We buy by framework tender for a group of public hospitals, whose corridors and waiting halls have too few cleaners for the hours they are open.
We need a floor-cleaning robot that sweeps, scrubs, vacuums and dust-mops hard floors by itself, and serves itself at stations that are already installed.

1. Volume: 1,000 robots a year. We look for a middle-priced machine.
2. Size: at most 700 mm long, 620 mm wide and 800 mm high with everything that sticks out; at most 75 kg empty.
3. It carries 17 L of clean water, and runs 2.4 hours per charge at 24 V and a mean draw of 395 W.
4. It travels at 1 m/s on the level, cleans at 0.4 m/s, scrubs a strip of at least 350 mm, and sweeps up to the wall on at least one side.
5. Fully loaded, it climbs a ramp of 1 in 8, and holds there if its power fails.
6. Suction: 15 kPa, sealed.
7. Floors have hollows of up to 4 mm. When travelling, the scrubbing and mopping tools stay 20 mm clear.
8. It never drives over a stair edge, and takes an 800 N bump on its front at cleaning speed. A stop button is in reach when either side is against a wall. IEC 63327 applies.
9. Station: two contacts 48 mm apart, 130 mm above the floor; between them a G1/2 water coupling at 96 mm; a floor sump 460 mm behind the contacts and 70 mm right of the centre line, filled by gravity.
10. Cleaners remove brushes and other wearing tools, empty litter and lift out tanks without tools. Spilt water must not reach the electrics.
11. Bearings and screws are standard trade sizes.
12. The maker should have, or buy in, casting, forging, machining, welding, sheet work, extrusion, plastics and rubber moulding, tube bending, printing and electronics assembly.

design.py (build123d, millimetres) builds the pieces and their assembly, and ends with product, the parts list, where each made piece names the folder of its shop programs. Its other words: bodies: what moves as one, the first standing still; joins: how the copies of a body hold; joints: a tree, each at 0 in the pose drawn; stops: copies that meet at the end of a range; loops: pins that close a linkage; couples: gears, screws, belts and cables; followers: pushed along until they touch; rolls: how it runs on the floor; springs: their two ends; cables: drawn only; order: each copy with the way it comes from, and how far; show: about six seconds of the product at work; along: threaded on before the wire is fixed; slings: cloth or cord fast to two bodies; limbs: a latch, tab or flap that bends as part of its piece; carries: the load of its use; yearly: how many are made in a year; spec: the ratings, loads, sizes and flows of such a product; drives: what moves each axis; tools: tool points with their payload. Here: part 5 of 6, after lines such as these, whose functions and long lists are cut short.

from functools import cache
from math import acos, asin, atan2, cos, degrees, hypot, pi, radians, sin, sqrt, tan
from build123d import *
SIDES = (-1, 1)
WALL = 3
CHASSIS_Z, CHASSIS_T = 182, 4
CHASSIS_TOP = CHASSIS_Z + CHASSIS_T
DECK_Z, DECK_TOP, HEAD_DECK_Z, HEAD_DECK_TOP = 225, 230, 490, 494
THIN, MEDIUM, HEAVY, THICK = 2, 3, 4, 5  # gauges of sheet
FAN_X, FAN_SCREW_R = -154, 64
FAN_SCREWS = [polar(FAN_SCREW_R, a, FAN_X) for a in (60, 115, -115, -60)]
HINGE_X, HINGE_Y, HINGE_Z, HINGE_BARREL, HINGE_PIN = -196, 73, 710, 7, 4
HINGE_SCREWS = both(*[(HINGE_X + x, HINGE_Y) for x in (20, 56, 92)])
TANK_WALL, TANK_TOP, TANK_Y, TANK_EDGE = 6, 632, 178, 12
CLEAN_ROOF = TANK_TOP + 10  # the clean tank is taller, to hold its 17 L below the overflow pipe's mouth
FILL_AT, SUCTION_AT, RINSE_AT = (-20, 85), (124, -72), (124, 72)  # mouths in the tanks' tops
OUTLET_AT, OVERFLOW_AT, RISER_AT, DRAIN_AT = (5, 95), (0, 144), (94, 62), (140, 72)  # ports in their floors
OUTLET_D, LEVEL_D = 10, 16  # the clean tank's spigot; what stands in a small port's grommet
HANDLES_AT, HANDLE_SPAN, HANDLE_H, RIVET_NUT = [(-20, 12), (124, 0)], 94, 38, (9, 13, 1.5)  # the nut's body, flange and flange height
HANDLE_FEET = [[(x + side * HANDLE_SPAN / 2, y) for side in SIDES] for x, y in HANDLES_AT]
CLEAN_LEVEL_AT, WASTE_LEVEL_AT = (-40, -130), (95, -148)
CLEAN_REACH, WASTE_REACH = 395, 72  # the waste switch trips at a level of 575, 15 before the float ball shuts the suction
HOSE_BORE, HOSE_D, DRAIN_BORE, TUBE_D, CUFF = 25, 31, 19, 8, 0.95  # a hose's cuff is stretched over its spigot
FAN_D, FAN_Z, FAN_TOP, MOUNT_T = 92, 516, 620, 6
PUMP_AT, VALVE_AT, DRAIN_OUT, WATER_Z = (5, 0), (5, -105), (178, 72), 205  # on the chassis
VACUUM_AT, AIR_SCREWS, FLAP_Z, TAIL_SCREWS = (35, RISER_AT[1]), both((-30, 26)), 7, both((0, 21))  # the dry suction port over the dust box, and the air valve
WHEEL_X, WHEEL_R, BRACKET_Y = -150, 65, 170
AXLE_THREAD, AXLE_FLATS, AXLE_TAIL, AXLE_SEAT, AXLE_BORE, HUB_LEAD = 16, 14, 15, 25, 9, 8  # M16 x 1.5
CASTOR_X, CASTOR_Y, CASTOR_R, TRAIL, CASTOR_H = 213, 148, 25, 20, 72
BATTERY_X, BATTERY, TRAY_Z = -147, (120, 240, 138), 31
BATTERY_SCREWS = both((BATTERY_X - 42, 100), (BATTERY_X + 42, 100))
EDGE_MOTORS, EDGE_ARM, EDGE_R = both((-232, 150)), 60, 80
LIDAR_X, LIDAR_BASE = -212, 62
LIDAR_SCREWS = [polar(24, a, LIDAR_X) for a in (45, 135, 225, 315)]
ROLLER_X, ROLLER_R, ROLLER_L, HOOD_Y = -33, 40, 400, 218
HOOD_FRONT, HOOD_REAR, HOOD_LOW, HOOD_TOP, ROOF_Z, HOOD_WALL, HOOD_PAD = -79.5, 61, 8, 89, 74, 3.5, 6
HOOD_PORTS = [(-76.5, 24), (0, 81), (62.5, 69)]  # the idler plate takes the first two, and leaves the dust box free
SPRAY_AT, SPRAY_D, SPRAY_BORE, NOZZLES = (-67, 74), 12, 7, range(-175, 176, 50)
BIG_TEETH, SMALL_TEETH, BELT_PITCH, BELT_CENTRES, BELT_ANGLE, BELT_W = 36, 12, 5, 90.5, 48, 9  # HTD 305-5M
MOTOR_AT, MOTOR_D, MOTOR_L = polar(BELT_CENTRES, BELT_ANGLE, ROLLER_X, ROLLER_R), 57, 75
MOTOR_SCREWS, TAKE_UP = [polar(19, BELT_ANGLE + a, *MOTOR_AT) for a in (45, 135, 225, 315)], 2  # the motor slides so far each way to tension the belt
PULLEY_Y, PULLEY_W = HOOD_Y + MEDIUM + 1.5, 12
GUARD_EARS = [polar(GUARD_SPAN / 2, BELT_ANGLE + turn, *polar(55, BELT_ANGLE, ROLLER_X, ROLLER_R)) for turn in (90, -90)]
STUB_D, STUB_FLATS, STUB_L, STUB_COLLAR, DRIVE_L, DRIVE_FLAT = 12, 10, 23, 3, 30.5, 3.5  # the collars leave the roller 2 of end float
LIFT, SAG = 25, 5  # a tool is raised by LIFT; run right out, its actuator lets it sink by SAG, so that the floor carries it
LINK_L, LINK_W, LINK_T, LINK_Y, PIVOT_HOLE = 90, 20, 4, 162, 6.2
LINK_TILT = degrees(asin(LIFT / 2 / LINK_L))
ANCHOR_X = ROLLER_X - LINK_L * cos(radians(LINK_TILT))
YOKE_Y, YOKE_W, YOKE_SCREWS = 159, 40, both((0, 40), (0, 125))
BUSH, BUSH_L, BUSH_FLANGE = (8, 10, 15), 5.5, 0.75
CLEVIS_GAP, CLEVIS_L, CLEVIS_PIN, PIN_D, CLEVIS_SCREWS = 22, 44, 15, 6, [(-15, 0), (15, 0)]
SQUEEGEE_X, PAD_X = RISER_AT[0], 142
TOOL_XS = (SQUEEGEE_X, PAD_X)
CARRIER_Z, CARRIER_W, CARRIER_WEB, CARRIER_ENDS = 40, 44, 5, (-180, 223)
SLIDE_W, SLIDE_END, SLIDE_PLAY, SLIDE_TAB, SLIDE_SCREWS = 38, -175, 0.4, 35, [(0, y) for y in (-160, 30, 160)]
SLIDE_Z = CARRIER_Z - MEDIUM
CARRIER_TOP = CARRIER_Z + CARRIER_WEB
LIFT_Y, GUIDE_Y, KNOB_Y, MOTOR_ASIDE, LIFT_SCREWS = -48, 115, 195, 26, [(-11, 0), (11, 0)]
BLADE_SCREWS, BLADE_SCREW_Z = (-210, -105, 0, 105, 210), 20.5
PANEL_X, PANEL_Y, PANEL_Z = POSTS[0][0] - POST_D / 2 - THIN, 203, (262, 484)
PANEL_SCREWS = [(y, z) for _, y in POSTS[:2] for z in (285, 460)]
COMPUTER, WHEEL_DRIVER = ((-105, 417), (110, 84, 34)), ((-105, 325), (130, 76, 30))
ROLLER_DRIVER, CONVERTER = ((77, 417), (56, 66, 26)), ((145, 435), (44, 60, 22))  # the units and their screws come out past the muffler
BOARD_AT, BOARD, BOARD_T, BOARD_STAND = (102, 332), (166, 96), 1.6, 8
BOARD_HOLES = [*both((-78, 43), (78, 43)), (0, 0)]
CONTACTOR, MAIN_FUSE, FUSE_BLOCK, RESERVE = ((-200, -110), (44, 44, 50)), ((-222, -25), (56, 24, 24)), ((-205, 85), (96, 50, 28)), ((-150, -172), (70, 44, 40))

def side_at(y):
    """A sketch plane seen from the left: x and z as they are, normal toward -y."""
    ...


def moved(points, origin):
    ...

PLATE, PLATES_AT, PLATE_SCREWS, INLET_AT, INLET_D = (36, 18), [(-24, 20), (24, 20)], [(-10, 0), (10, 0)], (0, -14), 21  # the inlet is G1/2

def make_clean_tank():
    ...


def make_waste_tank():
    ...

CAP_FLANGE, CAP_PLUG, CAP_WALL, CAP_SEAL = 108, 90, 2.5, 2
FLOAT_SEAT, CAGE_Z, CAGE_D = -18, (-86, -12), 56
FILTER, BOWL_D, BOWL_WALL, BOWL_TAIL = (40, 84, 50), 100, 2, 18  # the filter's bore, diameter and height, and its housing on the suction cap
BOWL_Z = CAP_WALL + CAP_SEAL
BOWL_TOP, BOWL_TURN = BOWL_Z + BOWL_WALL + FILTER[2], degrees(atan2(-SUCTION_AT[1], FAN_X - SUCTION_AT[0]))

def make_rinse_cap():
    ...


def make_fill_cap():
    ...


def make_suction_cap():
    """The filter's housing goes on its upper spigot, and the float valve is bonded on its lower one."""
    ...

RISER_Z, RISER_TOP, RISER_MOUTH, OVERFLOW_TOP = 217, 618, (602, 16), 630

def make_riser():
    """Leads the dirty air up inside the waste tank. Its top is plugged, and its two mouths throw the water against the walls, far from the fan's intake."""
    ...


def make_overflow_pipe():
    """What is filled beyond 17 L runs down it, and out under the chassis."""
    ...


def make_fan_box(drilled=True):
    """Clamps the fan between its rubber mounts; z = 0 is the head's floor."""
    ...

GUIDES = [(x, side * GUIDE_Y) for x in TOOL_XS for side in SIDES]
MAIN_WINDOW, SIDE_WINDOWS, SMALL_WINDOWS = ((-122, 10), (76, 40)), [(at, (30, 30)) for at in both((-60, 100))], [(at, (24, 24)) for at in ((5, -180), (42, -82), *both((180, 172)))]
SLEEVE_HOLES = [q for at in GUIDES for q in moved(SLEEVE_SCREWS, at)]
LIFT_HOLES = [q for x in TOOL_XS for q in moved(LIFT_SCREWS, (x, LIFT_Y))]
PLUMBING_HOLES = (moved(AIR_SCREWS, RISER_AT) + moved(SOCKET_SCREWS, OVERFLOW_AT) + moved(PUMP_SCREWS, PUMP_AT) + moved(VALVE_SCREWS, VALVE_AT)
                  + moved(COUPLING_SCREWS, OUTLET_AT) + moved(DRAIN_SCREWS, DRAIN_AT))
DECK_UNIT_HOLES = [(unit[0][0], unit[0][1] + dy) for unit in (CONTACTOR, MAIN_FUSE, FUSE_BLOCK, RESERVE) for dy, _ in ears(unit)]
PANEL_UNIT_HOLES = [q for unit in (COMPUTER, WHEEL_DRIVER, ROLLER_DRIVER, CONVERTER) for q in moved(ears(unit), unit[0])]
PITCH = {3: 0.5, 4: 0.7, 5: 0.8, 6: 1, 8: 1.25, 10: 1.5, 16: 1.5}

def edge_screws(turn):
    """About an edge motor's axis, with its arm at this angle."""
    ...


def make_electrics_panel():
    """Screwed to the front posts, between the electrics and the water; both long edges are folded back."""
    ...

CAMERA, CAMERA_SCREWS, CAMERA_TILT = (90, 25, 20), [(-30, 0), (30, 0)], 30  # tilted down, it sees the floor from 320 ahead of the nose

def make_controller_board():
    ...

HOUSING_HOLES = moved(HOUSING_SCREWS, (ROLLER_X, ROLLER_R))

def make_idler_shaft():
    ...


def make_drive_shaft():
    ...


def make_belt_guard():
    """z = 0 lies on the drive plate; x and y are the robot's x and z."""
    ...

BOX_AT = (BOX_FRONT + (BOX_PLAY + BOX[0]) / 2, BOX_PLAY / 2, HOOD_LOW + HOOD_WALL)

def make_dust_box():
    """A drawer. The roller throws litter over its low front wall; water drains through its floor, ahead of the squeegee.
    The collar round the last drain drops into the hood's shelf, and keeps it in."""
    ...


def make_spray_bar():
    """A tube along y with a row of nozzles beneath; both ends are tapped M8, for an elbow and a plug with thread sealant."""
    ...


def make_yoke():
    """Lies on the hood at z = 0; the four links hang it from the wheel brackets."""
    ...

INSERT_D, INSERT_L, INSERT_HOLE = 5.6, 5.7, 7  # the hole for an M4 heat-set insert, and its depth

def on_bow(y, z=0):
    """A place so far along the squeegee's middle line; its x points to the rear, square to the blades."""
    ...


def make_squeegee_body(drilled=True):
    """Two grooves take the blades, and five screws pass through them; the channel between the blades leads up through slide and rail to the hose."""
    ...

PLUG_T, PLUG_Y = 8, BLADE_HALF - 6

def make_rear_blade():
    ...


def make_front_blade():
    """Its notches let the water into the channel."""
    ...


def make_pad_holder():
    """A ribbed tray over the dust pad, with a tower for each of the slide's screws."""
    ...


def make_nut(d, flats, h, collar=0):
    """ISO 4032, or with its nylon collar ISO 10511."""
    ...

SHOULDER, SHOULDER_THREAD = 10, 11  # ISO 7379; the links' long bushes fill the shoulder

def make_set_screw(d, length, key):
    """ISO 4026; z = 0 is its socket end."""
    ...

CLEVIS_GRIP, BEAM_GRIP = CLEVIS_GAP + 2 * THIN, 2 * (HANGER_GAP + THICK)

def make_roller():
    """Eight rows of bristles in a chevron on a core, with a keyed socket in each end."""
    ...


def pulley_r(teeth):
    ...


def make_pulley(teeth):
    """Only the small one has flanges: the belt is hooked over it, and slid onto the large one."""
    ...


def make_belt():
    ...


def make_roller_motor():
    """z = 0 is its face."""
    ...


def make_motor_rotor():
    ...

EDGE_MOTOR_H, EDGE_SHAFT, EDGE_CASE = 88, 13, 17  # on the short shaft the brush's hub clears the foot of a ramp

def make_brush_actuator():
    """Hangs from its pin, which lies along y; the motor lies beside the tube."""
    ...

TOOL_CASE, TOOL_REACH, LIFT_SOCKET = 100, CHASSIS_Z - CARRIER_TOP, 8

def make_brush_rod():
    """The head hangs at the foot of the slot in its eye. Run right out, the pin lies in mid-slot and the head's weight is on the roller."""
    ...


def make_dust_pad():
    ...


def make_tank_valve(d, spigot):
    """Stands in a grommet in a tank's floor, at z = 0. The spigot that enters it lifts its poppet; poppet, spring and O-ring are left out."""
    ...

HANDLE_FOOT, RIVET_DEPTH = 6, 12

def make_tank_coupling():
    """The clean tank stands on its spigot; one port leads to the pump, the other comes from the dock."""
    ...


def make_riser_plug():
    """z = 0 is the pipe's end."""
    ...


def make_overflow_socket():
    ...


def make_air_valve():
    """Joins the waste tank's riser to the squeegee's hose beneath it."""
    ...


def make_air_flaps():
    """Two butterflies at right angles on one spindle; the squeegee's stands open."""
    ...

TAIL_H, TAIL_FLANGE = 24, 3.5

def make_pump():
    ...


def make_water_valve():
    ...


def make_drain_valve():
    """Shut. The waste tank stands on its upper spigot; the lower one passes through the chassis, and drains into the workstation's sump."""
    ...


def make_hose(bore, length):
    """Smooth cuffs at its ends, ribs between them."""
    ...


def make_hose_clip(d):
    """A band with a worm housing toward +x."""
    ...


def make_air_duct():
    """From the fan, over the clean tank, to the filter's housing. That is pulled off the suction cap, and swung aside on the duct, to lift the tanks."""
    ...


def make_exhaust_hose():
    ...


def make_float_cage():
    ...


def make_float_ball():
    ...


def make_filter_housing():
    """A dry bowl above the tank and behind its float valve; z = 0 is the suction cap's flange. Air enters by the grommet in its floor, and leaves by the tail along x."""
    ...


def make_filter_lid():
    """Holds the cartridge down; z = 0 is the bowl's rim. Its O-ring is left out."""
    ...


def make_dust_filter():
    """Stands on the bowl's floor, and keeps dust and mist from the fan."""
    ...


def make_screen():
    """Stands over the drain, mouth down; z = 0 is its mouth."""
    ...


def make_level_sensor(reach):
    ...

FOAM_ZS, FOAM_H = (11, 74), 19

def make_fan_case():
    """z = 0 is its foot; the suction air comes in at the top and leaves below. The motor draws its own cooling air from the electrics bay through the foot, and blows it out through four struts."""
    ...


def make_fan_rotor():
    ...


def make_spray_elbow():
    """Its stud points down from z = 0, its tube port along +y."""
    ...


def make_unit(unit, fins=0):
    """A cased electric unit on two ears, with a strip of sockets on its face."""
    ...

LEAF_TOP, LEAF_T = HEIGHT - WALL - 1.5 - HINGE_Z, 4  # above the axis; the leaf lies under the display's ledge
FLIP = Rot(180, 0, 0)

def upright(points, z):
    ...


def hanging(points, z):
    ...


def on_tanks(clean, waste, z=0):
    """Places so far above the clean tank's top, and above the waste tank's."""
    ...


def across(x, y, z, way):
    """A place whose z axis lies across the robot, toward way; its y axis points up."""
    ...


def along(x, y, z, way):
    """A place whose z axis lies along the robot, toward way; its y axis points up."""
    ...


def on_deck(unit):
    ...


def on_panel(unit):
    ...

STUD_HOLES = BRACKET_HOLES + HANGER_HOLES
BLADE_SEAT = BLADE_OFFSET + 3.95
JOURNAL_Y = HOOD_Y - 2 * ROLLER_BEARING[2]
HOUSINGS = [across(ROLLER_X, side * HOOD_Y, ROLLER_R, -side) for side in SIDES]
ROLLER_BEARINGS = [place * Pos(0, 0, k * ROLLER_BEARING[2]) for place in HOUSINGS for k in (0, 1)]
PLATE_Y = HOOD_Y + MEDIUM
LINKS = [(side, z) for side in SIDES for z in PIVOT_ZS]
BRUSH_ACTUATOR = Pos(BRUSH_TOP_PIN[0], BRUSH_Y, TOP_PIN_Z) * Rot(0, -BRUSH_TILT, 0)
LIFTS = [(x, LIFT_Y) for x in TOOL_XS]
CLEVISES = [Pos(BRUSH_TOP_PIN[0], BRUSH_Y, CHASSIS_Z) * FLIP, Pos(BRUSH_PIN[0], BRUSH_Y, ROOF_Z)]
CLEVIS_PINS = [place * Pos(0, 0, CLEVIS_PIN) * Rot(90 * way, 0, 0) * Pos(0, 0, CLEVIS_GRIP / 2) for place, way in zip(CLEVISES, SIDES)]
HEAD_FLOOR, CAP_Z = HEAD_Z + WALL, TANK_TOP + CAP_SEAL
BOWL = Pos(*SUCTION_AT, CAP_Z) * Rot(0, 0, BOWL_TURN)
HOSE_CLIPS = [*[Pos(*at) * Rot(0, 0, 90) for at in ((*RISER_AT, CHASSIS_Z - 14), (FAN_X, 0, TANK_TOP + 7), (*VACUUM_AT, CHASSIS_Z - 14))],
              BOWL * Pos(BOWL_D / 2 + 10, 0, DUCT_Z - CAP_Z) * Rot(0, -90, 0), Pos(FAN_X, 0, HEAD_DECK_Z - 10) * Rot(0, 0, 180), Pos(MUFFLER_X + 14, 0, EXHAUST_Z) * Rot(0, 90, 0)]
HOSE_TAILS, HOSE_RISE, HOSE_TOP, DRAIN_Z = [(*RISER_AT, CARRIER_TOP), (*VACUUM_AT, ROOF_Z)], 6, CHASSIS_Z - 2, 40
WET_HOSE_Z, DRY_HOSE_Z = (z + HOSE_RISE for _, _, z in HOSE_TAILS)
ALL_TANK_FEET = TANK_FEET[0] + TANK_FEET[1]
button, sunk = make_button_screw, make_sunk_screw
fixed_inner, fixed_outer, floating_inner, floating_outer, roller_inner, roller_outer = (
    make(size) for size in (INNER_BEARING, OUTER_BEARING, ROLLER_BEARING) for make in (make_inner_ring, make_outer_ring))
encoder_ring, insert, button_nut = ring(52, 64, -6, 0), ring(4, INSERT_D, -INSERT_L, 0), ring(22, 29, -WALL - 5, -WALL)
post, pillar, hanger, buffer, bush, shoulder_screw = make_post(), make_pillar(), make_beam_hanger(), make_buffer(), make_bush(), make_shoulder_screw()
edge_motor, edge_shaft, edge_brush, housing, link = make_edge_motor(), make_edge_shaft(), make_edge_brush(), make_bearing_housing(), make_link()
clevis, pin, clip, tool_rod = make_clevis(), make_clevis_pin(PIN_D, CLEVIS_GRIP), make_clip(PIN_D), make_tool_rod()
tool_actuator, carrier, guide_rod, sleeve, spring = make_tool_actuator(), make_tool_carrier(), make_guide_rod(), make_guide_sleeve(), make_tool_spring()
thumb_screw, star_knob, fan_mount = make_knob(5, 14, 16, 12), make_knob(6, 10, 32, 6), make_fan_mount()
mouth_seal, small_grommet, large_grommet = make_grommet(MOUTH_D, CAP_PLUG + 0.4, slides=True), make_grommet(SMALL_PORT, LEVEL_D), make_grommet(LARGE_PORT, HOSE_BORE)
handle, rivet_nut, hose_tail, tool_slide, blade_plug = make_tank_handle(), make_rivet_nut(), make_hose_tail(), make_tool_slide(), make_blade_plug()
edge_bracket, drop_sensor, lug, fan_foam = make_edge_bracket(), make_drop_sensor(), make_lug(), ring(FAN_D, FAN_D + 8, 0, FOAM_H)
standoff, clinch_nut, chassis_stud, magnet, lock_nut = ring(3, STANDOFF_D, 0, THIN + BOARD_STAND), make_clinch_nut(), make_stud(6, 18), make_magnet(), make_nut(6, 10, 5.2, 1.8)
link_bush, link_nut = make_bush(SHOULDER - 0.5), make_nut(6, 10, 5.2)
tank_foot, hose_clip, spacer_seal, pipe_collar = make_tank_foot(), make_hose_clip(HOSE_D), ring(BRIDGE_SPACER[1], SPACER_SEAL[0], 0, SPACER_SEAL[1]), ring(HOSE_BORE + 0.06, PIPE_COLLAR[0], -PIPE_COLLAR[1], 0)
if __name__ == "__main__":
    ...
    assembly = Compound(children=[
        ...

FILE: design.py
        *[across(x, -PLATE_Y, z, -1) * button(5, 14) for x, z in HOOD_PORTS],  # Hood screw
        *[across(x, PLATE_Y, z, 1) * thumb_screw for x, z in HOOD_PORTS[:2]],  # Thumb screw
        *[place * housing for place in HOUSINGS],  # Bearing housing
        *[across(x, side * PLATE_Y, z, side) * sunk(3, 10) for side in SIDES for x, z in HOUSING_HOLES],  # Housing screw
        *[place * roller_inner for place in ROLLER_BEARINGS],  # Roller bearing inner
        *[place * roller_outer for place in ROLLER_BEARINGS],  # Roller bearing outer
        across(ROLLER_X, -JOURNAL_Y, ROLLER_R, -1) * make_drive_shaft(),  # Drive shaft-1
        across(ROLLER_X, JOURNAL_Y, ROLLER_R, 1) * make_idler_shaft(),  # Idler shaft-1
        across(ROLLER_X, 0, ROLLER_R, -1) * make_roller(),  # Roller-1
        across(MOTOR_AT[0], -HOOD_Y, MOTOR_AT[1], -1) * make_roller_motor(),  # Roller motor-1
        across(MOTOR_AT[0], -HOOD_Y, MOTOR_AT[1], -1) * make_motor_rotor(),  # Roller motor rotor-1
        *[across(x, -PLATE_Y, z, -1) * button(3, 10) for x, z in MOTOR_SCREWS],  # Motor screw
        across(ROLLER_X, -PULLEY_Y, ROLLER_R, -1) * make_pulley(BIG_TEETH),  # Roller pulley-1
        across(MOTOR_AT[0], -PULLEY_Y, MOTOR_AT[1], -1) * make_pulley(SMALL_TEETH),  # Motor pulley-1
        *[along(x + DRIVE_FLAT + 3, -PULLEY_Y - PULLEY_W / 2, z, 1) * make_set_screw(3, 3, 1.5) for x, z in ((ROLLER_X, ROLLER_R), MOTOR_AT)],  # Set screw
        Location(side_at(-PULLEY_Y - (PULLEY_W - BELT_W) / 2)) * make_belt(),  # Belt-1
        Location(side_at(-PLATE_Y)) * make_belt_guard(),  # Belt guard-1
        *[across(x, -PLATE_Y - WALL, z, -1) * button(3, 6) for x, z in GUARD_EARS],  # Guard screw
        Pos(*BOX_AT) * make_dust_box(),  # Dust box-1
        Pos(SPRAY_AT[0], 0, SPRAY_AT[1]) * make_spray_bar(),  # Spray bar-1
        across(SPRAY_AT[0], -PLATE_Y, SPRAY_AT[1], -1) * make_spray_elbow(),  # Spray elbow-1
        across(SPRAY_AT[0], PLATE_Y, SPRAY_AT[1], 1) * make_set_screw(8, 12, 4),  # Spray plug-1

        Pos(ROLLER_X, 0, HOOD_TOP) * make_yoke(),  # Yoke-1
        *[place * button(4, 10) for place in upright(moved(YOKE_SCREWS, (ROLLER_X, 0)), HOOD_TOP + MEDIUM)],  # Yoke screw
        *[across(ANCHOR_X, side * LINK_Y + LINK_T / 2, z + LIFT / 2, -1) * Rot(0, 0, -LINK_TILT) * link for side, z in LINKS],  # Link
        *[across(ANCHOR_X, side * (LINK_Y + LINK_T / 2), z + LIFT / 2, side) * link_bush for side, z in LINKS],  # Anchor bush
        *[across(ROLLER_X, side * (LINK_Y - LINK_T / 2), z, -side) * link_bush for side, z in LINKS],  # Yoke bush
        *[across(ANCHOR_X, side * (BRACKET_Y - THICK), z + LIFT / 2, -side) * shoulder_screw for side, z in LINKS],  # Anchor pin
        *[across(ROLLER_X, side * YOKE_Y, z, side) * shoulder_screw for side, z in LINKS],  # Yoke pin
        *[across(ANCHOR_X, side * BRACKET_Y, z + LIFT / 2, side) * link_nut for side, z in LINKS],  # Anchor nut
        *[across(ROLLER_X, side * (YOKE_Y - MEDIUM), z, -side) * link_nut for side, z in LINKS],  # Yoke nut
        BRUSH_ACTUATOR * make_brush_actuator(),  # Brush actuator-1
        BRUSH_ACTUATOR * make_brush_rod(),  # Brush actuator rod-1

        *[place * clevis for place in CLEVISES],  # Clevis
        *[seat * place * button(4, 8) for seat in CLEVISES for place in upright(CLEVIS_SCREWS, THIN)],  # Clevis screw
        *[place * pin for place in CLEVIS_PINS],  # Clevis pin
        *[place * Pos(0, 0, -CLEVIS_GRIP - 0.92) * Rot(0, 0, -90 * way) * clip for place, way in zip(CLEVIS_PINS, SIDES)],  # Clevis clip
        *[place * tool_actuator for place in upright(LIFTS, CHASSIS_Z)],  # Tool actuator
        *[place * tool_rod for place in upright(LIFTS, CHASSIS_Z)],  # Tool actuator rod
        *[place * button(4, 10) for place in upright(LIFT_HOLES, CHASSIS_TOP)],  # Actuator screw
        *[Pos(x, 0, CARRIER_Z) * carrier for x in TOOL_XS],  # Tool carrier
        *[place * guide_rod for place in upright(GUIDES, CARRIER_TOP)],  # Guide rod
        *[place * sunk(5, 12) for place in hanging(GUIDES + LIFTS, CARRIER_Z)],  # Rod screw
        *[place * spring for place in upright(GUIDES, CARRIER_TOP)],  # Tool spring
        *[place * sleeve for place in upright(GUIDES, CHASSIS_Z)],  # Guide sleeve
        *[place * button(4, 10) for place in hanging(SLEEVE_HOLES, CHASSIS_Z - 6)],  # Sleeve screw
        *[Pos(x, KNOB_Y, CARRIER_TOP) * star_knob for x in TOOL_XS],  # Star knob
        *[Pos(x, 0, SLIDE_Z) * tool_slide for x in TOOL_XS],  # Tool slide
        *[place * sunk(4, 8) for x in TOOL_XS for place in upright(moved(SLIDE_SCREWS, (x, 0)), CARRIER_Z)],  # Slide screw
        *[place * insert for x in TOOL_XS for place in upright(moved(SLIDE_SCREWS, (x, 0)), SLIDE_Z)],  # Insert
        Pos(SQUEEGEE_X, 0) * make_squeegee_body(),  # Squeegee body-1
        Pos(SQUEEGEE_X, 0) * make_front_blade(),  # Front blade-1
        Pos(SQUEEGEE_X, 0) * make_rear_blade(),  # Rear blade-1
        *[Pos(SQUEEGEE_X, 0) * on_bow(side * PLUG_Y) * Location(side_at(PLUG_T / 2)) * blade_plug for side in SIDES],  # Blade plug
        *[Pos(SQUEEGEE_X, 0) * on_bow(y, BLADE_SCREW_Z) * along(-BLADE_SEAT, 0, 0, -1) * button(4, 40) for y in BLADE_SCREWS],  # Blade screw
        *[Pos(SQUEEGEE_X, 0) * on_bow(y, BLADE_SCREW_Z) * along(BLADE_SEAT, 0, 0, 1) * make_nut(4, 7, 3.2, 1.8) for y in BLADE_SCREWS],  # Blade nut
        Pos(PAD_X, 0) * make_pad_holder(),  # Pad holder-1
        Pos(PAD_X, 0) * make_dust_pad(),  # Dust pad-1

        Location() * make_clean_tank(),  # Clean tank-1
        Location() * make_waste_tank(),  # Waste tank-1
        *[place * rivet_nut for place in on_tanks(*HANDLE_FEET) + hanging(ALL_TANK_FEET, DECK_TOP)],  # Rivet nut
        *[place * tank_foot for place in hanging(ALL_TANK_FEET, DECK_TOP - RIVET_NUT[2])],  # Tank foot
        *[place * handle for place in on_tanks(HANDLES_AT[:1], HANDLES_AT[1:], RIVET_NUT[2])],  # Tank handle
        *[place * button(6, 16) for place in on_tanks(*HANDLE_FEET, RIVET_NUT[2] + HANDLE_FOOT)],  # Handle screw
        *[place * FLIP * mouth_seal for place in on_tanks([FILL_AT], [SUCTION_AT, RINSE_AT])],  # Mouth seal
        Pos(*FILL_AT, CLEAN_ROOF + CAP_SEAL) * make_fill_cap(),  # Fill cap-1
        Pos(*SUCTION_AT, CAP_Z) * make_suction_cap(),  # Suction cap-1
        Pos(*RINSE_AT, CAP_Z) * make_rinse_cap(),  # Rinse cap-1
        Pos(*SUCTION_AT, CAP_Z) * make_float_cage(),  # Float cage-1
        Pos(*SUCTION_AT, CAP_Z + CAGE_Z[0] + 22) * make_float_ball(),  # Float ball-1
        BOWL * make_filter_housing(),  # Filter housing-1
        BOWL * Pos(0, 0, BOWL_Z) * large_grommet,  # Filter grommet-1
        BOWL * Pos(0, 0, BOWL_Z + BOWL_WALL) * make_dust_filter(),  # Dust filter-1
        BOWL * Pos(0, 0, BOWL_TOP) * make_filter_lid(),  # Filter lid-1
        Pos(*DRAIN_AT, DECK_TOP + TANK_WALL) * FLIP * make_screen(),  # Waste screen-1
        *[place * FLIP * small_grommet for place in on_tanks([CLEAN_LEVEL_AT], [WASTE_LEVEL_AT])],  # Level grommet
        Pos(*CLEAN_LEVEL_AT, CLEAN_ROOF + CAP_SEAL) * make_level_sensor(CLEAN_REACH),  # Clean level sensor-1
        Pos(*WASTE_LEVEL_AT, CAP_Z) * make_level_sensor(WASTE_REACH),  # Waste level switch-1
        Pos(*OUTLET_AT, DECK_TOP) * small_grommet,  # Outlet grommet-1
        Pos(*OUTLET_AT, DECK_TOP) * make_tank_valve(LEVEL_D, OUTLET_D),  # Clean tank valve-1
        Pos(*DRAIN_AT, DECK_TOP) * large_grommet,  # Drain grommet-1
        Pos(*DRAIN_AT, DECK_TOP) * make_tank_valve(HOSE_BORE, DRAIN_BORE),  # Waste tank valve-1
        Pos(*RISER_AT, DECK_TOP) * large_grommet,  # Riser grommet-1
        Pos(*OVERFLOW_AT, DECK_TOP) * large_grommet,  # Overflow grommet-1
        Pos(*RISER_AT, RISER_Z) * make_riser(),  # Riser-1
        Pos(*RISER_AT, RISER_TOP) * make_riser_plug(),  # Riser plug-1
        Pos(*OVERFLOW_AT, RISER_Z) * make_overflow_pipe(),  # Overflow pipe-1
        *[place * pipe_collar for place in upright((OVERFLOW_AT, RISER_AT), DECK_TOP - CAP_SEAL)],  # Pipe collar
        Pos(*OVERFLOW_AT, CHASSIS_TOP) * make_overflow_socket(),  # Overflow socket-1
        Pos(*RISER_AT, CHASSIS_TOP) * make_air_valve(),  # Air valve-1
        Pos(*RISER_AT, CHASSIS_TOP) * make_air_flaps(),  # Air valve flaps-1
        *[Pos(*at) * hose_tail for at in HOSE_TAILS],  # Hose tail
        *[Pos(*at) * place * button(3, 8) for at in HOSE_TAILS for place in upright(TAIL_SCREWS, TAIL_FLANGE)],  # Tail screw
        Pos(*RISER_AT, WET_HOSE_Z) * make_hose(HOSE_BORE, HOSE_TOP - WET_HOSE_Z),  # Suction hose-1
        Pos(*VACUUM_AT, DRY_HOSE_Z) * make_hose(HOSE_BORE, HOSE_TOP - DRY_HOSE_Z),  # Vacuum hose-1
        Pos(*DRAIN_OUT, DRAIN_Z) * make_hose(DRAIN_BORE, CHASSIS_Z - 2 - DRAIN_Z),  # Drain hose-1
        Location() * make_exhaust_hose(),  # Exhaust hose-1
        Location() * make_air_duct(),  # Air duct-1
        *[place * hose_clip for place in HOSE_CLIPS],  # Hose clip
        Pos(*DRAIN_OUT, CHASSIS_Z - 14) * Rot(0, 0, 90) * make_hose_clip(DRAIN_BORE + 6),  # Drain clip-1
        Pos(*OUTLET_AT, CHASSIS_TOP) * make_tank_coupling(),  # Tank coupling-1
        Pos(*PUMP_AT, CHASSIS_TOP) * make_pump(),  # Pump-1
        Pos(*VALVE_AT, CHASSIS_TOP) * make_water_valve(),  # Water valve-1
        Pos(*DRAIN_AT, CHASSIS_TOP) * make_drain_valve(),  # Drain valve-1
        *[place * button(4, 8) for place in upright(PLUMBING_HOLES, CHASSIS_TOP + 3)],  # Plumbing screw
        Pos(FAN_X, 0, FAN_Z) * make_fan_case(),  # Fan-1
        Pos(FAN_X, 0, FAN_Z) * make_fan_rotor(),  # Fan rotor-1
        *[place * fan_mount for place in (Pos(FAN_X, 0, HEAD_FLOOR), Pos(FAN_X, 0, FAN_TOP + MOUNT_T) * FLIP)],  # Fan mount
        *[Pos(FAN_X, 0, FAN_Z + z) * fan_foam for z in FOAM_ZS],  # Fan foam
        Pos(FAN_X, 0, HEAD_FLOOR) * make_fan_box(),  # Fan box-1
        *[place * button(4, 25) for place in upright(FAN_SCREWS, HEAD_FLOOR + WALL)],  # Fan screw

        Location() * make_electrics_panel(),  # Electrics panel-1
        *[along(PANEL_X, y, z, -1) * button(4, 12) for y, z in PANEL_SCREWS],  # Panel screw
        on_panel(COMPUTER) * make_unit(COMPUTER, 10),  # Computer-1
        on_panel(WHEEL_DRIVER) * make_unit(WHEEL_DRIVER, 12),  # Wheel driver-1
        on_panel(ROLLER_DRIVER) * make_unit(ROLLER_DRIVER, 5),  # Roller driver-1
        on_panel(CONVERTER) * make_unit(CONVERTER, 4),  # Converter-1
        *[along(PANEL_X + THIN, y, z, 1) * clinch_nut for y, z in PANEL_UNIT_HOLES],  # Clinch nut
        *[along(PANEL_X - 3, y, z, -1) * button(4, 8) for y, z in PANEL_UNIT_HOLES],  # Driver screw
        *[along(PANEL_X + THIN, y, z, -1) * standoff for y, z in moved(BOARD_HOLES, BOARD_AT)],  # Standoff
        along(PANEL_X - BOARD_STAND, *BOARD_AT, -1) * make_controller_board(),  # Controller board-1
        *[along(PANEL_X - BOARD_STAND - BOARD_T, y, z, -1) * button(3, 6) for y, z in moved(BOARD_HOLES, BOARD_AT)],  # Board screw
        on_deck(CONTACTOR) * make_unit(CONTACTOR),  # Contactor-1
        on_deck(MAIN_FUSE) * make_unit(MAIN_FUSE),  # Main fuse-1
        on_deck(FUSE_BLOCK) * make_unit(FUSE_BLOCK),  # Fuse block-1
        on_deck(RESERVE) * make_unit(RESERVE),  # Brake reserve-1
        *[place * button(4, 8) for place in upright(DECK_UNIT_HOLES, DECK_TOP + 3)],  # Unit screw
    ])


# ================================================================ the product
WHITE, BLACK, ORANGE, GREY = "#f1efec plastic", "black plastic", "#e8602c plastic", "#8b8f94 plastic"
STEEL, STAINLESS = "mild steel S235", "stainless steel 304"


def made(name, material, finish, **words):
    return {name: {"folder": name.lower().replace(" ", "_"), "material": material, "finish": finish, **words}}


def bought(name, what, finish, grams, material=None, **words):
    return {name: {"bought": what, "finish": finish, "grams": grams, **({"material": material} if material else {}), **words}}


def standard(size, *names):
    return {name: {"bought": size} for name in names}


def thread(male, d, start, end, pitch=None):
    return {"male": male, "d": d, "pitch": pitch or PITCH[d], "from": start, "to": end}


def tapped(d, points, z0, z1):
    return [thread(False, d, (x, y, z0), (x, y, z1)) for x, y in points]


def stud(d, z0, z1, pitch=None):
    return [thread(True, d, (0, 0, z0), (0, 0, z1), pitch)]


def radial(teeth):
    return [thread(False, 3, (DRIVE_FLAT, 0, PULLEY_W / 2), (pulley_r(teeth), 0, PULLEY_W / 2))]


def each(name, first, last=None):
    return [f"{name}-{k}" for k in (range(first, last + 1) if last else range(1, first + 1))]


def nth(k, *names):
    return [f"{name}-{k}" for name in names]


def one(*names):
    return nth(1, *names)


HUB_MOTOR = "frameless outer-rotor BLDC motor set 91 x 35, 24 V 150 W, 6 N m rated, 15 peak"
CASTOR = "swivel castor 50 mm, PU tread, M10 stem, 40 kg"
BRAKE = "spring-applied brake 83.5 x 17, 5 N m, 24 V: 18 W releases it, 5 W holds it off"
EDGE_MOTOR = "side brush gear motor with a 60 mm offset arm and a 13 mm shaft, 24 V 12 W, 40:1, 150 rpm, 0.5 N m"
ROLLER_MOTOR = "BLDC motor 57 mm with Hall sensors, 24 V 105 W, 2500 rpm, 0.4 N m"
BRUSH_LIFT = "linear actuator 24 V 15 W, 30:1, self-locking lead screw, limit switches, 18.3 stroke, 400 N, 6 mm/s"
TOOL_LIFT = "pull-only linear actuator 24 V 10 W, 20:1, self-locking lead screw, limit switches, 30 stroke, 200 N, 10 mm/s"
AIR_VALVE = "change-over air valve 25 mm with a lip-seal pipe socket and its gear motor, 24 V 2 W, two wires, spring return, 0.3 N m"
FAN = "brushless bypass suction motor with three-stage fan, cooling fan, driver and thermal cut-out, 24 V 250 W, 15 kPa, 20000 rpm"
HINGE = "constant-torque hinge 0.9 N m, 7 mm barrel on a hardened 4 mm pin, stop at 90 degrees"
EJECTOR = "spring ejector in an ABS holder with a bare bonding pad, 16 stroke, 14 N pressed in, 10 N run out"
EDGING = "self-adhesive EPDM grommet edging, cut to length"
FLOAT_VALVE = "float shut-off valve with cage, 25 mm"
FLOOR_CONTACT = "floating contact that is closed only while it sees floor, loop-through socket"

PIECES = {
    **made("Skirt", "PC-ABS", WHITE), **made("Service hatch", "PC-ABS", WHITE), **made("Slot liner", "ABS", BLACK),
    **made("Front cover", "PC-ABS", WHITE), **made("Muffler", "ABS", BLACK), **made("Rear cover", "PC-ABS", WHITE),
    **made("Left grip", "PC-ABS", "#b9b6b2 plastic"), **made("Right grip", "PC-ABS", "#b9b6b2 plastic"),
    **made("Neck band", "ABS", BLACK), **made("Head shell", "PC-ABS", WHITE), **made("Visor", "PC", "#0b0b14 plastic"),
    **made("Light ring", "PC", "#f4f8ff plastic"), **made("Lid", "PC-ABS", WHITE), **made("Latch", "ABS", ORANGE), **made("Latch stop", "aluminium 5052-H32", "aluminium"),
    **made("Dock panel", "PC-ABS", BLACK), **made("Charging plate", "copper", "nickel"),
    **made("Chassis", STEEL, "black paint"), **made("Tank deck", "aluminium 5052-H32", "black anodised"), **made("Head deck", STEEL, "zinc steel"),
    **made("Post", "aluminium 6061-T6", "aluminium"), **made("Pillar", "aluminium 6061-T6", "aluminium"),
    **made("Battery tray", STEEL, "black paint"), **made("Edge bracket", STEEL, "black paint"), **made("Electrics panel", STEEL, "zinc steel"), **made("Bridge", STEEL, "zinc steel"),
    **made("Bumper beam", STEEL, "black paint"), **made("Bumper strut", STEEL, "black paint"), **made("Corner bracket", STEEL, "zinc steel"), **made("Muffler bracket", STEEL, "zinc steel"),
    **made("Controller board", "FR4", "green"),
    **made("Wheel bracket", STEEL, "black paint"), **made("Axle", "stainless steel 420", "stainless steel", threads=stud(AXLE_THREAD, -AXLE_TAIL, -4)),
    **made("Rim", STEEL, "zinc steel"), **made("Tyre", "TPU", "black rubber"), **made("Hub cap", "ABS", ORANGE),
    **made("Inner cover", "aluminium A380", "black paint"), **made("Outer cover", "aluminium A380", "black paint"),
    **made("Castor beam", STEEL, "black paint"), **made("Beam hanger", STEEL, "black paint"), **made("Beam sleeve", STEEL, "zinc steel"),
    **made("Brush hood", "aluminium 6063-T6", "black anodised"), **made("Drive plate", "aluminium 5052-H32", "black anodised"),
    **made("Idler plate", "aluminium 5052-H32", "black anodised"), **made("Bearing housing", "aluminium 6061-T6", "aluminium"),
    **made("Drive shaft", "stainless steel 303", "stainless steel"), **made("Idler shaft", "stainless steel 303", "stainless steel"),
    **made("Front flap", "rubber EPDM", "black rubber"), **made("Sweeping lip", "rubber EPDM", "black rubber"), **made("Side blade", "rubber EPDM", "black rubber"), **made("Shelf blade", "rubber EPDM", "black rubber"),
    **made("Belt guard", "ABS", BLACK), **made("Dust box", "PP", GREY), **made("Spray bar", STAINLESS, "stainless steel"),
    **made("Yoke", STAINLESS, "stainless steel"), **made("Link", STAINLESS, "stainless steel"), **made("Clevis", STAINLESS, "stainless steel"),
    **made("Tool carrier", "aluminium 6063-T6", "black anodised"), **made("Tool slide", STAINLESS, "stainless steel"), **made("Guide rod", "stainless steel 303", "stainless steel"), **made("Tool spring", STAINLESS, "stainless steel"),
    **made("Squeegee body", "PP-GF30", BLACK), **made("Front blade", "rubber NR", "#7a2a22 rubber"), **made("Rear blade", "rubber NR", "#7a2a22 rubber"),
    **made("Blade plug", "rubber NR", "#7a2a22 rubber"), **made("Pad holder", "PA6-GF30", BLACK),
    **made("Clean tank", "HDPE", "#cfe0ec plastic"), **made("Waste tank", "HDPE", "#6d7278 plastic"), **made("Riser", "PVC", GREY), **made("Overflow pipe", "PVC", GREY),
    **made("Fill cap", "PP", "#2f74c0 plastic"), **made("Rinse cap", "PP", BLACK), **made("Suction cap", "ABS", BLACK),
    **made("Fan box", "PP", BLACK), **made("Fan mount", "rubber EPDM", "black rubber"),

    **bought("Edge trim", "self-adhesive EPDM edge trim for 3 mm panels, cut to length", "black rubber", 70, "rubber EPDM"),
    **bought("Bumper strip", "self-adhesive switching foam safety bumper 22 to 26 deep with a foot for 3 mm panels, 4-wire loop-through, cut to shape", "black rubber", 150, "foam"),
    **bought("Upper bumper", "self-adhesive switching foam safety bumper 22 deep with an 8k2 end-of-line resistor, cut to shape", "black rubber", 70, "foam"),
    **bought("Kerb", "self-adhesive EPDM strip 3.5 x 10, cut to length", "black rubber", 20, "rubber EPDM"),
    **{k: v for name, grams in (("Main", 3), ("Side", 1), ("Small", 1), ("Deck", 2), ("Head", 1)) for k, v in bought(f"{name} edging", EDGING, "black rubber", grams, "rubber EPDM").items()},
    **bought("LED strip", "flexible LED strip 8 mm, cool white, 24 V 7 W", "white plastic", 30, flexible=True),
    **bought("Display", "5 inch touch display under a cover glass 94 x 170, 5 V 2 W, USB", "#55565c plastic", 210),
    **bought("Camera", "stereo depth camera IP65, 5 V 2 W, USB", "dark grey paint", 75, threads=tapped(3, CAMERA_SCREWS, 0, 7)),
    **bought("Lidar", "2D lidar 270 degrees, 12 V 3 W, Ethernet", BLACK, 170, threads=tapped(3, moved(LIDAR_SCREWS, (-LIDAR_X, 0)), 0, 8)),
    **bought("Drop sensor", f"infrared time-of-flight drop sensor 5 V, 2 m, IP67, {FLOOR_CONTACT}", BLACK, 10),
    **bought("Cliff sensor", f"infrared cliff sensor 5 V, {FLOOR_CONTACT}", BLACK, 8), **bought("Rear sensor", "ultrasonic rear sensor 5 V, pulse-width output", "#d8d4d0 plastic", 20),
    **bought("Stop button", "short-body latching emergency stop button 22 mm, sealed IP67, 2 NC contacts, 24 V 3 A", "#c0281e plastic", 55, threads=stud(22, -12, 0, 1)),
    **bought("Main switch", "short-body latching push switch 22 mm, sealed IP67, 24 V 3 A", "stainless steel", 35, threads=stud(22, -12, 0, 1)),
    **bought("Release switch", "short-body latching push switch 22 mm, sealed IP67, 1 NO and 1 NC contact, 24 V 3 A", "#e0c030 plastic", 35, threads=stud(22, -12, 0, 1)),
    **bought("Ejector", EJECTOR, BLACK, 8), **bought("Ejector pin", EJECTOR, BLACK, 1),
    **{k: v for name in ("Left", "Right") for k, v in bought(f"{name} gland", "split EPDM cable entry 36 mm, pierced for each lead", "black rubber", 14, "rubber EPDM").items()},
    **bought("Spacer seal", "EPDM sealing washer 8 x 14 x 1.2", "black rubber", 0.2, "rubber EPDM"),
    **bought("Muffler gasket", "self-adhesive closed-cell foam strip 8 x 5, cut to length", "dark grey foam", 2, "foam"),
    **bought("Button nut", "ring nut M22 x 1", BLACK, 3, threads=[thread(False, 22, (0, 0, -WALL - 5), (0, 0, -WALL), 1)]),
    **bought("Hinge base", HINGE, "zinc steel", 40), **bought("Hinge leaf", HINGE, "zinc steel", 48, threads=tapped(3, [(x - HINGE_X, 0) for x, _ in HINGE_SCREWS[::2]], LEAF_TOP - LEAF_T, LEAF_TOP)),
    **bought("Bridge spacer", "steel spacer 4.5 x 8 x 17", "zinc steel", 4.6, STEEL),
    **bought("Water inlet", "self-closing bulkhead water coupling G1/2, 8 mm push-fit", WHITE, 15, "acetal (POM)", threads=stud(INLET_D, -16, 0, 1.814)),
    **bought("Terminal sleeve", "brass spacer 3.2 x 6 x 2.7", "brass", 0.5, "brass C360"), **bought("Charging lug", "angled ring terminal M3 for 2.5 mm2, tinned copper", "tin", 1, "copper"),
    **bought("Inlet nut", "back nut G1/2", WHITE, 3, "acetal (POM)", threads=[thread(False, INLET_D, (0, 0, 0), (0, 0, 6), 1.814)]),
    **bought("Stator core", HUB_MOTOR, "steel", 900), **bought("Stator winding", HUB_MOTOR, "copper", 390), **bought("Magnet ring", HUB_MOTOR, "nickel", 220),
    **bought("Hall board", "Hall and encoder sensor board 5 V, 4096 counts", "green plastic", 8), **bought("Encoder ring", "magnetic encoder ring 52 x 64", "dark grey plastic", 8),
    **bought("Brake", BRAKE, "zinc steel", 480), **bought("Brake disc", BRAKE, "dark grey plastic", 20),
    **bought("Shaft seal", "radial shaft seal 20 x 35 x 6", "black rubber", 6, "rubber NBR"), **bought("Hub terminal", "potted lead terminal, 12 ways, 30 A, IP67", BLACK, 4),
    **bought("Wave washer", "wave spring washer 17.3 x 22.5, 2.2 high when free, 90 N", "steel", 0.5, "spring steel"),
    **bought("Castor stem", CASTOR, "zinc steel", 90, threads=stud(10, CASTOR_H + 25, CASTOR_H + 53)), **bought("Castor fork", CASTOR, "zinc steel", 90), **bought("Castor wheel", CASTOR, "#55565c plastic", 40),
    **bought("Buffer", "rubber buffer 20 x 25, M5 stud", "black rubber", 14, "rubber NR", threads=stud(5, 0, 8)),
    **bought("Beam pin", "clevis pin 8 x 55 with groove, stainless", "stainless steel", 23, STAINLESS), **bought("Clevis pin", "clevis pin 6 x 29 with groove, stainless", "stainless steel", 7, STAINLESS),
    **{k: v for name, length in (("Beam bush", BUSH_L), ("Anchor bush", SHOULDER - 0.5), ("Yoke bush", SHOULDER - 0.5)) for k, v in bought(name, f"flanged polymer plain bearing 8 x 10 x {length}", "#d9c98a plastic", 0.4, "acetal (POM)").items()},
    **{k: v for name in ("Anchor pin", "Yoke pin") for k, v in bought(name, "shoulder screw ISO 7379 8 x 10, M6 x 11 with a locking patch, stainless", "stainless steel", 12, STAINLESS, threads=stud(6, -SHOULDER_THREAD, 0)).items()},
    **bought("Battery", "lithium battery pack 24 V 40 Ah 960 Wh in a sealed case with blind tapped feet, with BMS protection, thermistor, 25 A charge fuse and CAN", "#2b4a78 paint", 9000, threads=tapped(5, moved(BATTERY_SCREWS, (-BATTERY_X, 0)), 0, 11)),
    **bought("Battery plug", "sealed blind-mate battery connector with floating contacts: 2 x 60 A, 2 x 25 A, CAN", BLACK, 35),
    **bought("Edge motor", EDGE_MOTOR, "zinc steel", 280, threads=tapped(3, moved(edge_screws(0), (-EDGE_ARM, 0)), 0, 7)), **bought("Edge motor shaft", EDGE_MOTOR, "steel", 15, threads=tapped(3, [(0, 0)], -EDGE_SHAFT, 8 - EDGE_SHAFT)),
    **bought("Edge brush", "side brush 160 mm with a flat hub, nylon bristles, 6 mm D bore", BLACK, 30, "PA6"),
    **bought("Roller", "roller brush 80 x 400, nylon bristles on a PP core", "#3d4f7a plastic", 620, "PA6"),
    **bought("Roller motor", ROLLER_MOTOR, "black paint", 800, threads=tapped(3, moved(MOTOR_SCREWS, [-v for v in MOTOR_AT]), -9, 0)), **bought("Roller motor rotor", ROLLER_MOTOR, "steel", 230),
    **bought("Roller pulley", "timing pulley HTD 5M 36 teeth, 8 mm D bore", "aluminium", 75, threads=radial(BIG_TEETH)),
    **bought("Motor pulley", "timing pulley HTD 5M 12 teeth, 8 mm D bore", "aluminium", 7, threads=radial(SMALL_TEETH)),
    **bought("Belt", "timing belt HTD 305-5M-9", "black rubber", 11, "rubber CR"),
    **bought("Thumb screw", "knurled thumb screw M5 x 14, stainless", "stainless steel", 17, STAINLESS, threads=stud(5, -14, 0)),
    **bought("Star knob", "star knob 32 with M6 x 10 stainless stud", ORANGE, 14, threads=stud(6, -10, 0)),
    **bought("Insert", "knurled brass heat-set insert M4 x 5.7 for a 5.6 hole", "brass", 0.7, "brass C360", threads=tapped(4, [(0, 0)], -INSERT_L, 0)),
    **bought("Spray elbow", "push-fit elbow M8 for 8 mm tube, stainless", "stainless steel", 20, STAINLESS, threads=stud(8, -12, 0)),
    **bought("Brush actuator", BRUSH_LIFT, "aluminium", 260), **bought("Brush actuator rod", BRUSH_LIFT, "stainless steel", 60),
    **bought("Tool actuator", TOOL_LIFT, "aluminium", 290, threads=tapped(4, LIFT_SCREWS, -9, 0)),
    **bought("Tool actuator rod", TOOL_LIFT, "stainless steel", 70, threads=tapped(5, [(0, 0)], -TOOL_REACH, 12 - TOOL_REACH)),
    **bought("Guide sleeve", "flanged linear plain bearing 10 x 19 x 55, polymer lined", "aluminium", 42),
    **bought("Dust pad", "microfibre dust pad 500 x 44 with self-adhesive hook tape", "#3c3e42 felt", 60, "felt"),
    **bought("Mouth seal", "EPDM grommet 96 / 90 with a lip, 40 Shore", "black rubber", 14, "rubber EPDM"),
    **{k: v for name in ("Level", "Outlet") for k, v in bought(f"{name} grommet", "EPDM grommet 22 / 16", "black rubber", 3, "rubber EPDM").items()},
    **{k: v for name in ("Drain", "Riser", "Overflow", "Filter") for k, v in bought(f"{name} grommet", "EPDM grommet 32 / 25", "black rubber", 5, "rubber EPDM").items()},
    **bought("Clean tank valve", "self-closing tank valve 16 mm for a 10 mm spigot", WHITE, 6, "acetal (POM)"), **bought("Waste tank valve", "self-closing tank valve 25 mm for a 19 mm spigot", WHITE, 12, "acetal (POM)"),
    **bought("Tank handle", "bridge handle 94 mm between M6 holes, 1 kN", BLACK, 35, "PA6-GF30"), **bought("Riser plug", "end plug for PVC pipe 25 x 2", GREY, 3, "PVC"),
    **bought("Rivet nut", "closed-end sealing rivet nut M6 for plastics, stainless", "stainless steel", 5, STAINLESS, threads=tapped(6, [(0, 0)], -RIVET_DEPTH, RIVET_NUT[2])),
    **bought("Tank foot", "polyamide foot 15 x 15 with M6 x 10 stainless stud", BLACK, 5, "PA6", threads=stud(6, -10, 0)), **bought("Pipe collar", "collar for PVC pipe, 25 x 36 x 2.5", GREY, 2, "PVC"),
    **bought("Dust filter", "washable pleated filter cartridge 84 x 40 x 50, class M", WHITE, 40, "PP"),

    **bought("Filter housing", "vacuum filter bowl 100 mm with a 25 mm hose tail", GREY, 55, "PP"), **bought("Filter lid", "push-in lid with O-ring for a 100 mm filter bowl", GREY, 20, "PP"),
    **bought("Float cage", FLOAT_VALVE, WHITE, 25, "ABS"), **bought("Float ball", FLOAT_VALVE, "#e0c030 plastic", 6, "PP", rattles=True),
    **bought("Waste screen", "stainless mesh strainer 48 x 110", "stainless steel", 45, STAINLESS),
    **bought("Clean level sensor", "push-in float level sensor 395 long, empty to full, 5 V, pulse-width output", WHITE, 35, "PP"),
    **bought("Waste level switch", f"push-in float level switch {WASTE_REACH} long", WHITE, 12, "PP"),
    **bought("Hose clip", "worm-drive band clip 25 to 40, stainless", "stainless steel", 12, STAINLESS), **bought("Drain clip", "worm-drive band clip 16 to 27, stainless", "stainless steel", 10, STAINLESS),
    **bought("Suction hose", "PU stretch hose 25 bore with cuffs", "#55565c rubber", 45, "TPU", flexible=True), **bought("Drain hose", "PU hose 19 bore with cuffs", "#55565c rubber", 30, "TPU", flexible=True),
    **bought("Vacuum hose", "PU stretch hose 25 bore with cuffs", "#55565c rubber", 35, "TPU", flexible=True),
    **bought("Exhaust hose", "PU elbow 25 bore", "#55565c rubber", 20, "TPU", flexible=True), **bought("Air duct", "PU hose 25 bore with elbow cuffs", "#55565c rubber", 90, "TPU", flexible=True),
    **bought("Tank coupling", "tank coupling with strainer, two 8 mm push-fit ports", WHITE, 35, "acetal (POM)"),
    **bought("Overflow socket", "flanged pipe socket 25 mm with lip seal and hose tail", GREY, 30, "acetal (POM)"), **bought("Hose tail", "flanged hose tail 25 mm", GREY, 8, "acetal (POM)"),
    **bought("Air valve", AIR_VALVE, GREY, 150), **bought("Air valve flaps", AIR_VALVE, "stainless steel", 15),
    **bought("Pump", "diaphragm pump 24 V 10 W, 1.5 L/min, 8 mm push-fit", BLACK, 180), **bought("Water valve", "solenoid valve 24 V 4 W, normally closed, 8 mm push-fit", WHITE, 90),
    **bought("Drain valve", "motorised ball valve DN15 24 V 4 W, two wires, shuts without power", GREY, 260),
    **bought("Fan", FAN, "aluminium", 720), **bought("Fan rotor", FAN, "aluminium", 130), **bought("Fan foam", "acoustic foam band 92 x 4 x 19", "dark grey foam", 1, "foam"),
    **bought("Computer", "fanless navigation computer with radio and IMU, 12 V 15 W", "dark grey paint", 480),
    **bought("Wheel driver", "dual hub servo driver 24 V, 2 x 15 A rated, 30 A peak, two brake outputs 24 V 1 A with a diode-coupled release input, CAN", "black paint", 430), **bought("Roller driver", "BLDC driver 24 V, 8 A rated, 15 A peak, CAN", "black paint", 150),
    **bought("Converter", "DC-DC converter 24 V to 12 V 60 W", "aluminium", 110), **bought("Contactor", "DC contactor 24 V coil 2 W, 100 A, with a 10 A auxiliary contact", BLACK, 190),
    **bought("Brake reserve", "DC UPS module 24 V 2 A with a 10 Wh NiMH reserve, its charger and fuse", "dark grey paint", 280),
    **bought("Main fuse", "fuse holder with 50 A fuse, 32 V", BLACK, 45), **bought("Fuse block", "fuse block 6 ways with minus bar, 32 V 100 A", BLACK, 160),

    # Bearings are sealed on both sides. Under the chassis, bearings and screws are stainless; a screw without a lock nut has a locking patch. The names don't say so
    **standard("BEARING 6004", "Fixed bearing inner", "Fixed bearing outer"), **standard("BEARING 6003", "Floating bearing inner", "Floating bearing outer"),
    **standard("BEARING 608", "Roller bearing inner", "Roller bearing outer"),
    **standard("ISO7380 M3x6", "Cliff screw", "Drop sensor screw", "Corner screw", "Board screw", "Guard screw"), **standard("ISO7380 M3x8", "Camera screw", "Edge brush screw", "Tail screw"),
    **standard("ISO7380 M3x10", "Lidar screw", "Edge motor screw", "Motor screw"),
    **standard("ISO7380 M4x8", "Clevis screw", "Plumbing screw", "Unit screw", "Hinge screw", "Driver screw", "Tray screw", "Plug screw"), **standard("ISO7380 M4x40", "Blade screw"),
    **standard("ISO7380 M4x6", "Muffler screw"), **standard("ISO7380 M6x20", "Strut screw"),
    **standard("ISO7380 M4x10", "Skirt screw", "Yoke screw", "Sleeve screw", "Actuator screw"), **standard("ISO7380 M4x12", "Panel screw"),
    **standard("ISO7380 M4x20", "Head screw"), **standard("ISO7380 M4x25", "Bridge screw", "Latch screw", "Fan screw"),
    **standard("ISO7380 M5x10", "Battery screw"), **standard("ISO7380 M5x14", "Pillar screw", "Hood screw"),
    **standard("ISO7380 M6x16", "Post foot screw", "Handle screw"), **standard("ISO10642 M6x16", "Post head screw"), **standard("ISO7089 M16", "Axle washer"), **standard("MAGNET 10x5", "Hatch magnet"),
    **standard("STUD M6x18", "Chassis stud"), **standard("CLINCH M4", "Clinch nut"), **standard("STANDOFF M3x10", "Standoff"),
    **standard("ISO10511 M4", "Blade nut"), **standard("ISO7040 M6", "Bracket nut", "Hanger nut", "Strut nut"), **standard("ISO4032 M6", "Anchor nut", "Yoke nut"),
    **standard("ISO10642 M3x6", "Lid screw"), **standard("ISO10642 M3x10", "Housing screw", "Plate screw"), **standard("ISO10642 M3x12", "Terminal screw"), **standard("ISO10642 M4x8", "Slide screw"),
    **standard("ISO10642 M5x8", "Edge bracket screw"), **standard("ISO10642 M5x12", "Rod screw"), **standard("ISO10642 M5x16", "Deck screw"),
    "Hub screw": {"bought": "ISO10642 M3x10", "finish": "blackened steel"},
    **standard("ISO4026 M8x12", "Spray plug"), **standard("ISO4026 M3x3", "Set screw"), **standard("ISO10511 M3", "Plate nut"), **standard("ISO7040 M10", "Castor nut"), **standard("ISO4035 M16x1.5", "Axle nut"),
    **standard("DIN6799 5", "Clevis clip"), **standard("DIN6799 6", "Beam clip"),
}

# ---------------------------------------------------------------- bodies, joins and joints
HANDS = (("left", 1, -1), ("right", 2, 1))
LINK_NAMES = ("left lower link", "left upper link", "right lower link", "right upper link")
X, Y, Z, NOSE_UP = (1, 0, 0), (0, 1, 0), (0, 0, 1), (0, -1, 0)


def tool_body(k):
    return [*nth(k, "Tool carrier", "Tool actuator rod", "Tool slide", "Star knob"), f"Rod screw-{4 + k}", *[copy for name in ("Guide rod", "Rod screw") for copy in each(name, 2 * k - 1, 2 * k)],
            *[copy for name in ("Slide screw", "Insert") for copy in each(name, 3 * k - 2, 3 * k)]]


BODIES = {
    "frame": one("Chassis"),
    **{f"{hand} wheel": [*nth(k, "Rim", "Tyre", "Magnet ring", "Shaft seal", "Encoder ring", "Hub cap", "Inner cover", "Outer cover", "Brake disc", "Fixed bearing outer", "Floating bearing outer"),
                         *each("Hub screw", 12 * k - 11, 12 * k)] for hand, k, _ in HANDS},
    "castor beam": [*one("Castor beam"), *each("Beam bush", 2), *each("Beam sleeve", 2), *each("Castor stem", 2), *each("Castor nut", 2)],
    **{f"{hand} castor fork": nth(k, "Castor fork") for hand, k, _ in HANDS},
    **{f"{hand} castor wheel": nth(k, "Castor wheel") for hand, k, _ in HANDS},
    **{f"{hand} edge brush": nth(k, "Edge motor shaft", "Edge brush", "Edge brush screw") for hand, k, _ in HANDS},
    **{name: nth(k, "Link", "Anchor bush", "Yoke bush") for k, name in enumerate(LINK_NAMES, 1)},
    "brush head": [*one("Brush hood", "Front flap", "Sweeping lip", "Drive plate", "Idler plate", "Roller motor", "Belt", "Belt guard", "Dust box", "Spray bar", "Spray elbow", "Spray plug", "Yoke"),
                   *each("Side blade", 2), *each("Shelf blade", 2), *each("Hood screw", 3), *each("Thumb screw", 2), *each("Tail screw", 3, 4), *each("Bearing housing", 2), *each("Housing screw", 6), *each("Roller bearing outer", 4), *each("Motor screw", 4),
                   *each("Guard screw", 2), *each("Yoke screw", 4), *each("Yoke pin", 4), *each("Yoke nut", 4), *each("Clevis screw", 3, 4), *nth(2, "Clevis", "Clevis pin", "Clevis clip", "Hose tail")],
    "roller": [*one("Roller", "Drive shaft", "Idler shaft", "Roller pulley", "Set screw"), *each("Roller bearing inner", 4)],
    "roller rotor": [*one("Roller motor rotor", "Motor pulley"), "Set screw-2"],
    "brush actuator": one("Brush actuator"),
    "brush rod": one("Brush actuator rod"),
    "squeegee": [*tool_body(1), *one("Squeegee body", "Front blade", "Rear blade", "Hose tail"), *each("Blade plug", 2), *each("Tail screw", 2),
                 *each("Blade screw", len(BLADE_SCREWS)), *each("Blade nut", len(BLADE_SCREWS))],
    "pad": tool_body(2) + one("Pad holder", "Dust pad"),
    "fan rotor": one("Fan rotor"),
    "air flaps": one("Air valve flaps"),
    "lid": [*one("Lid", "Display"), *each("Hinge leaf", 2), *each("Lid screw", 6)],
    "ejector": one("Ejector pin"),
}


def joined(how, *pairs):
    """Joins between copies; a name without a number is the piece's first copy."""
    return [[*(name if name[-1].isdigit() else f"{name}-1" for name in pair), how] for pair in pairs]


JOINS = [
    *joined("glue", ("Left grip", "Rear cover"), ("Right grip", "Rear cover"), ("Visor", "Head shell"), ("Light ring", "Head shell"), ("Light ring", "Visor"), ("LED strip", "Light ring"),
            ("Display", "Lid"), ("Latch stop", "Head shell"), ("Rear sensor", "Slot liner"), ("Dock panel", "Skirt"), ("Edge trim", "Skirt"), ("Bumper strip", "Skirt"), ("Upper bumper", "Skirt"),
            ("Float cage", "Suction cap"), ("Main edging", "Chassis"), ("Kerb", "Tank deck"), ("Muffler gasket", "Front cover"), ("Riser plug", "Riser"),
            ("Pipe collar-1", "Overflow pipe"), ("Pipe collar-2", "Riser"), ("Ejector", "Head shell"), ("Bumper strip", "Bumper beam"), ("Front flap", "Brush hood"), ("Sweeping lip", "Brush hood"),
            ("Side blade-1", "Drive plate"), ("Side blade-2", "Idler plate"), ("Shelf blade-1", "Brush hood"), ("Shelf blade-2", "Brush hood"),
            *[(copy, "Chassis") for copy in each("Small edging", len(SMALL_WINDOWS))],
            *[(f"{name}-{k}", host) for name, host in (("Side edging", "Chassis"), ("Deck edging", "Tank deck"), ("Head edging", "Head deck"), ("Hatch magnet", "Service hatch"), ("Fan foam", "Fan"),
                                                        ("Blade plug", "Rear blade"), ("Blade plug", "Front blade")) for k in (1, 2)],
            *[nth(k, *pair) for k in (1, 2) for pair in (("Magnet ring", "Rim"), ("Hall board", "Stator winding"), ("Hub terminal", "Axle"), ("Encoder ring", "Inner cover"), ("Hub cap", "Outer cover"))]),
    *joined("glue", ("Dust pad", "Pad holder")),  # only the hook tape is stuck on, and the pad peels off it
    *joined("weld", ("Bumper strut-1", "Bumper beam"), ("Bumper strut-2", "Bumper beam")),  # MIG fillets, in a jig
    *joined("magnet", ("Hatch magnet-1", "Chassis"), ("Hatch magnet-2", "Chassis")),
    *joined("clamp", ("Hose clip-1", "Suction hose"), ("Hose clip-2", "Air duct"), ("Hose clip-3", "Vacuum hose"), ("Hose clip-4", "Air duct"),
            ("Hose clip-5", "Exhaust hose"), ("Hose clip-6", "Exhaust hose"), ("Drain clip", "Drain hose")),
    *joined("snap", ("Mouth seal-1", "Clean tank"), ("Mouth seal-2", "Waste tank"), ("Mouth seal-3", "Waste tank"), ("Level grommet-1", "Clean tank"), ("Level grommet-2", "Waste tank"),
            ("Outlet grommet", "Clean tank"), ("Overflow grommet", "Clean tank"), ("Drain grommet", "Waste tank"), ("Riser grommet", "Waste tank"), ("Filter grommet", "Filter housing")),
    *joined("crimp", *[(copy, tank) for k, tank in enumerate(("Clean tank", "Waste tank"), 1) for copy in each("Rivet nut", 2 * k - 1, 2 * k) + each("Rivet nut", 4 * k + 1, 4 * k + 4)]),
    *joined("overmould", *[nth(k, "Tyre", "Rim") for k in (1, 2)]),
    *joined("rests", ("Clean tank", "Tank deck"), ("Waste tank", "Tank deck"), ("Dust box", "Brush hood")),
    *joined("press", *[(f"Insert-{k}", "Squeegee body" if k < 4 else "Pad holder") for k in range(1, 7)]),  # knurled, and set with heat
    *joined("press", *[(copy, "Chassis") for copy in each("Chassis stud", len(STUD_HOLES))], *[(copy, "Electrics panel") for copy in each("Clinch nut", 8) + each("Standoff", 5)]),  # self-clinching
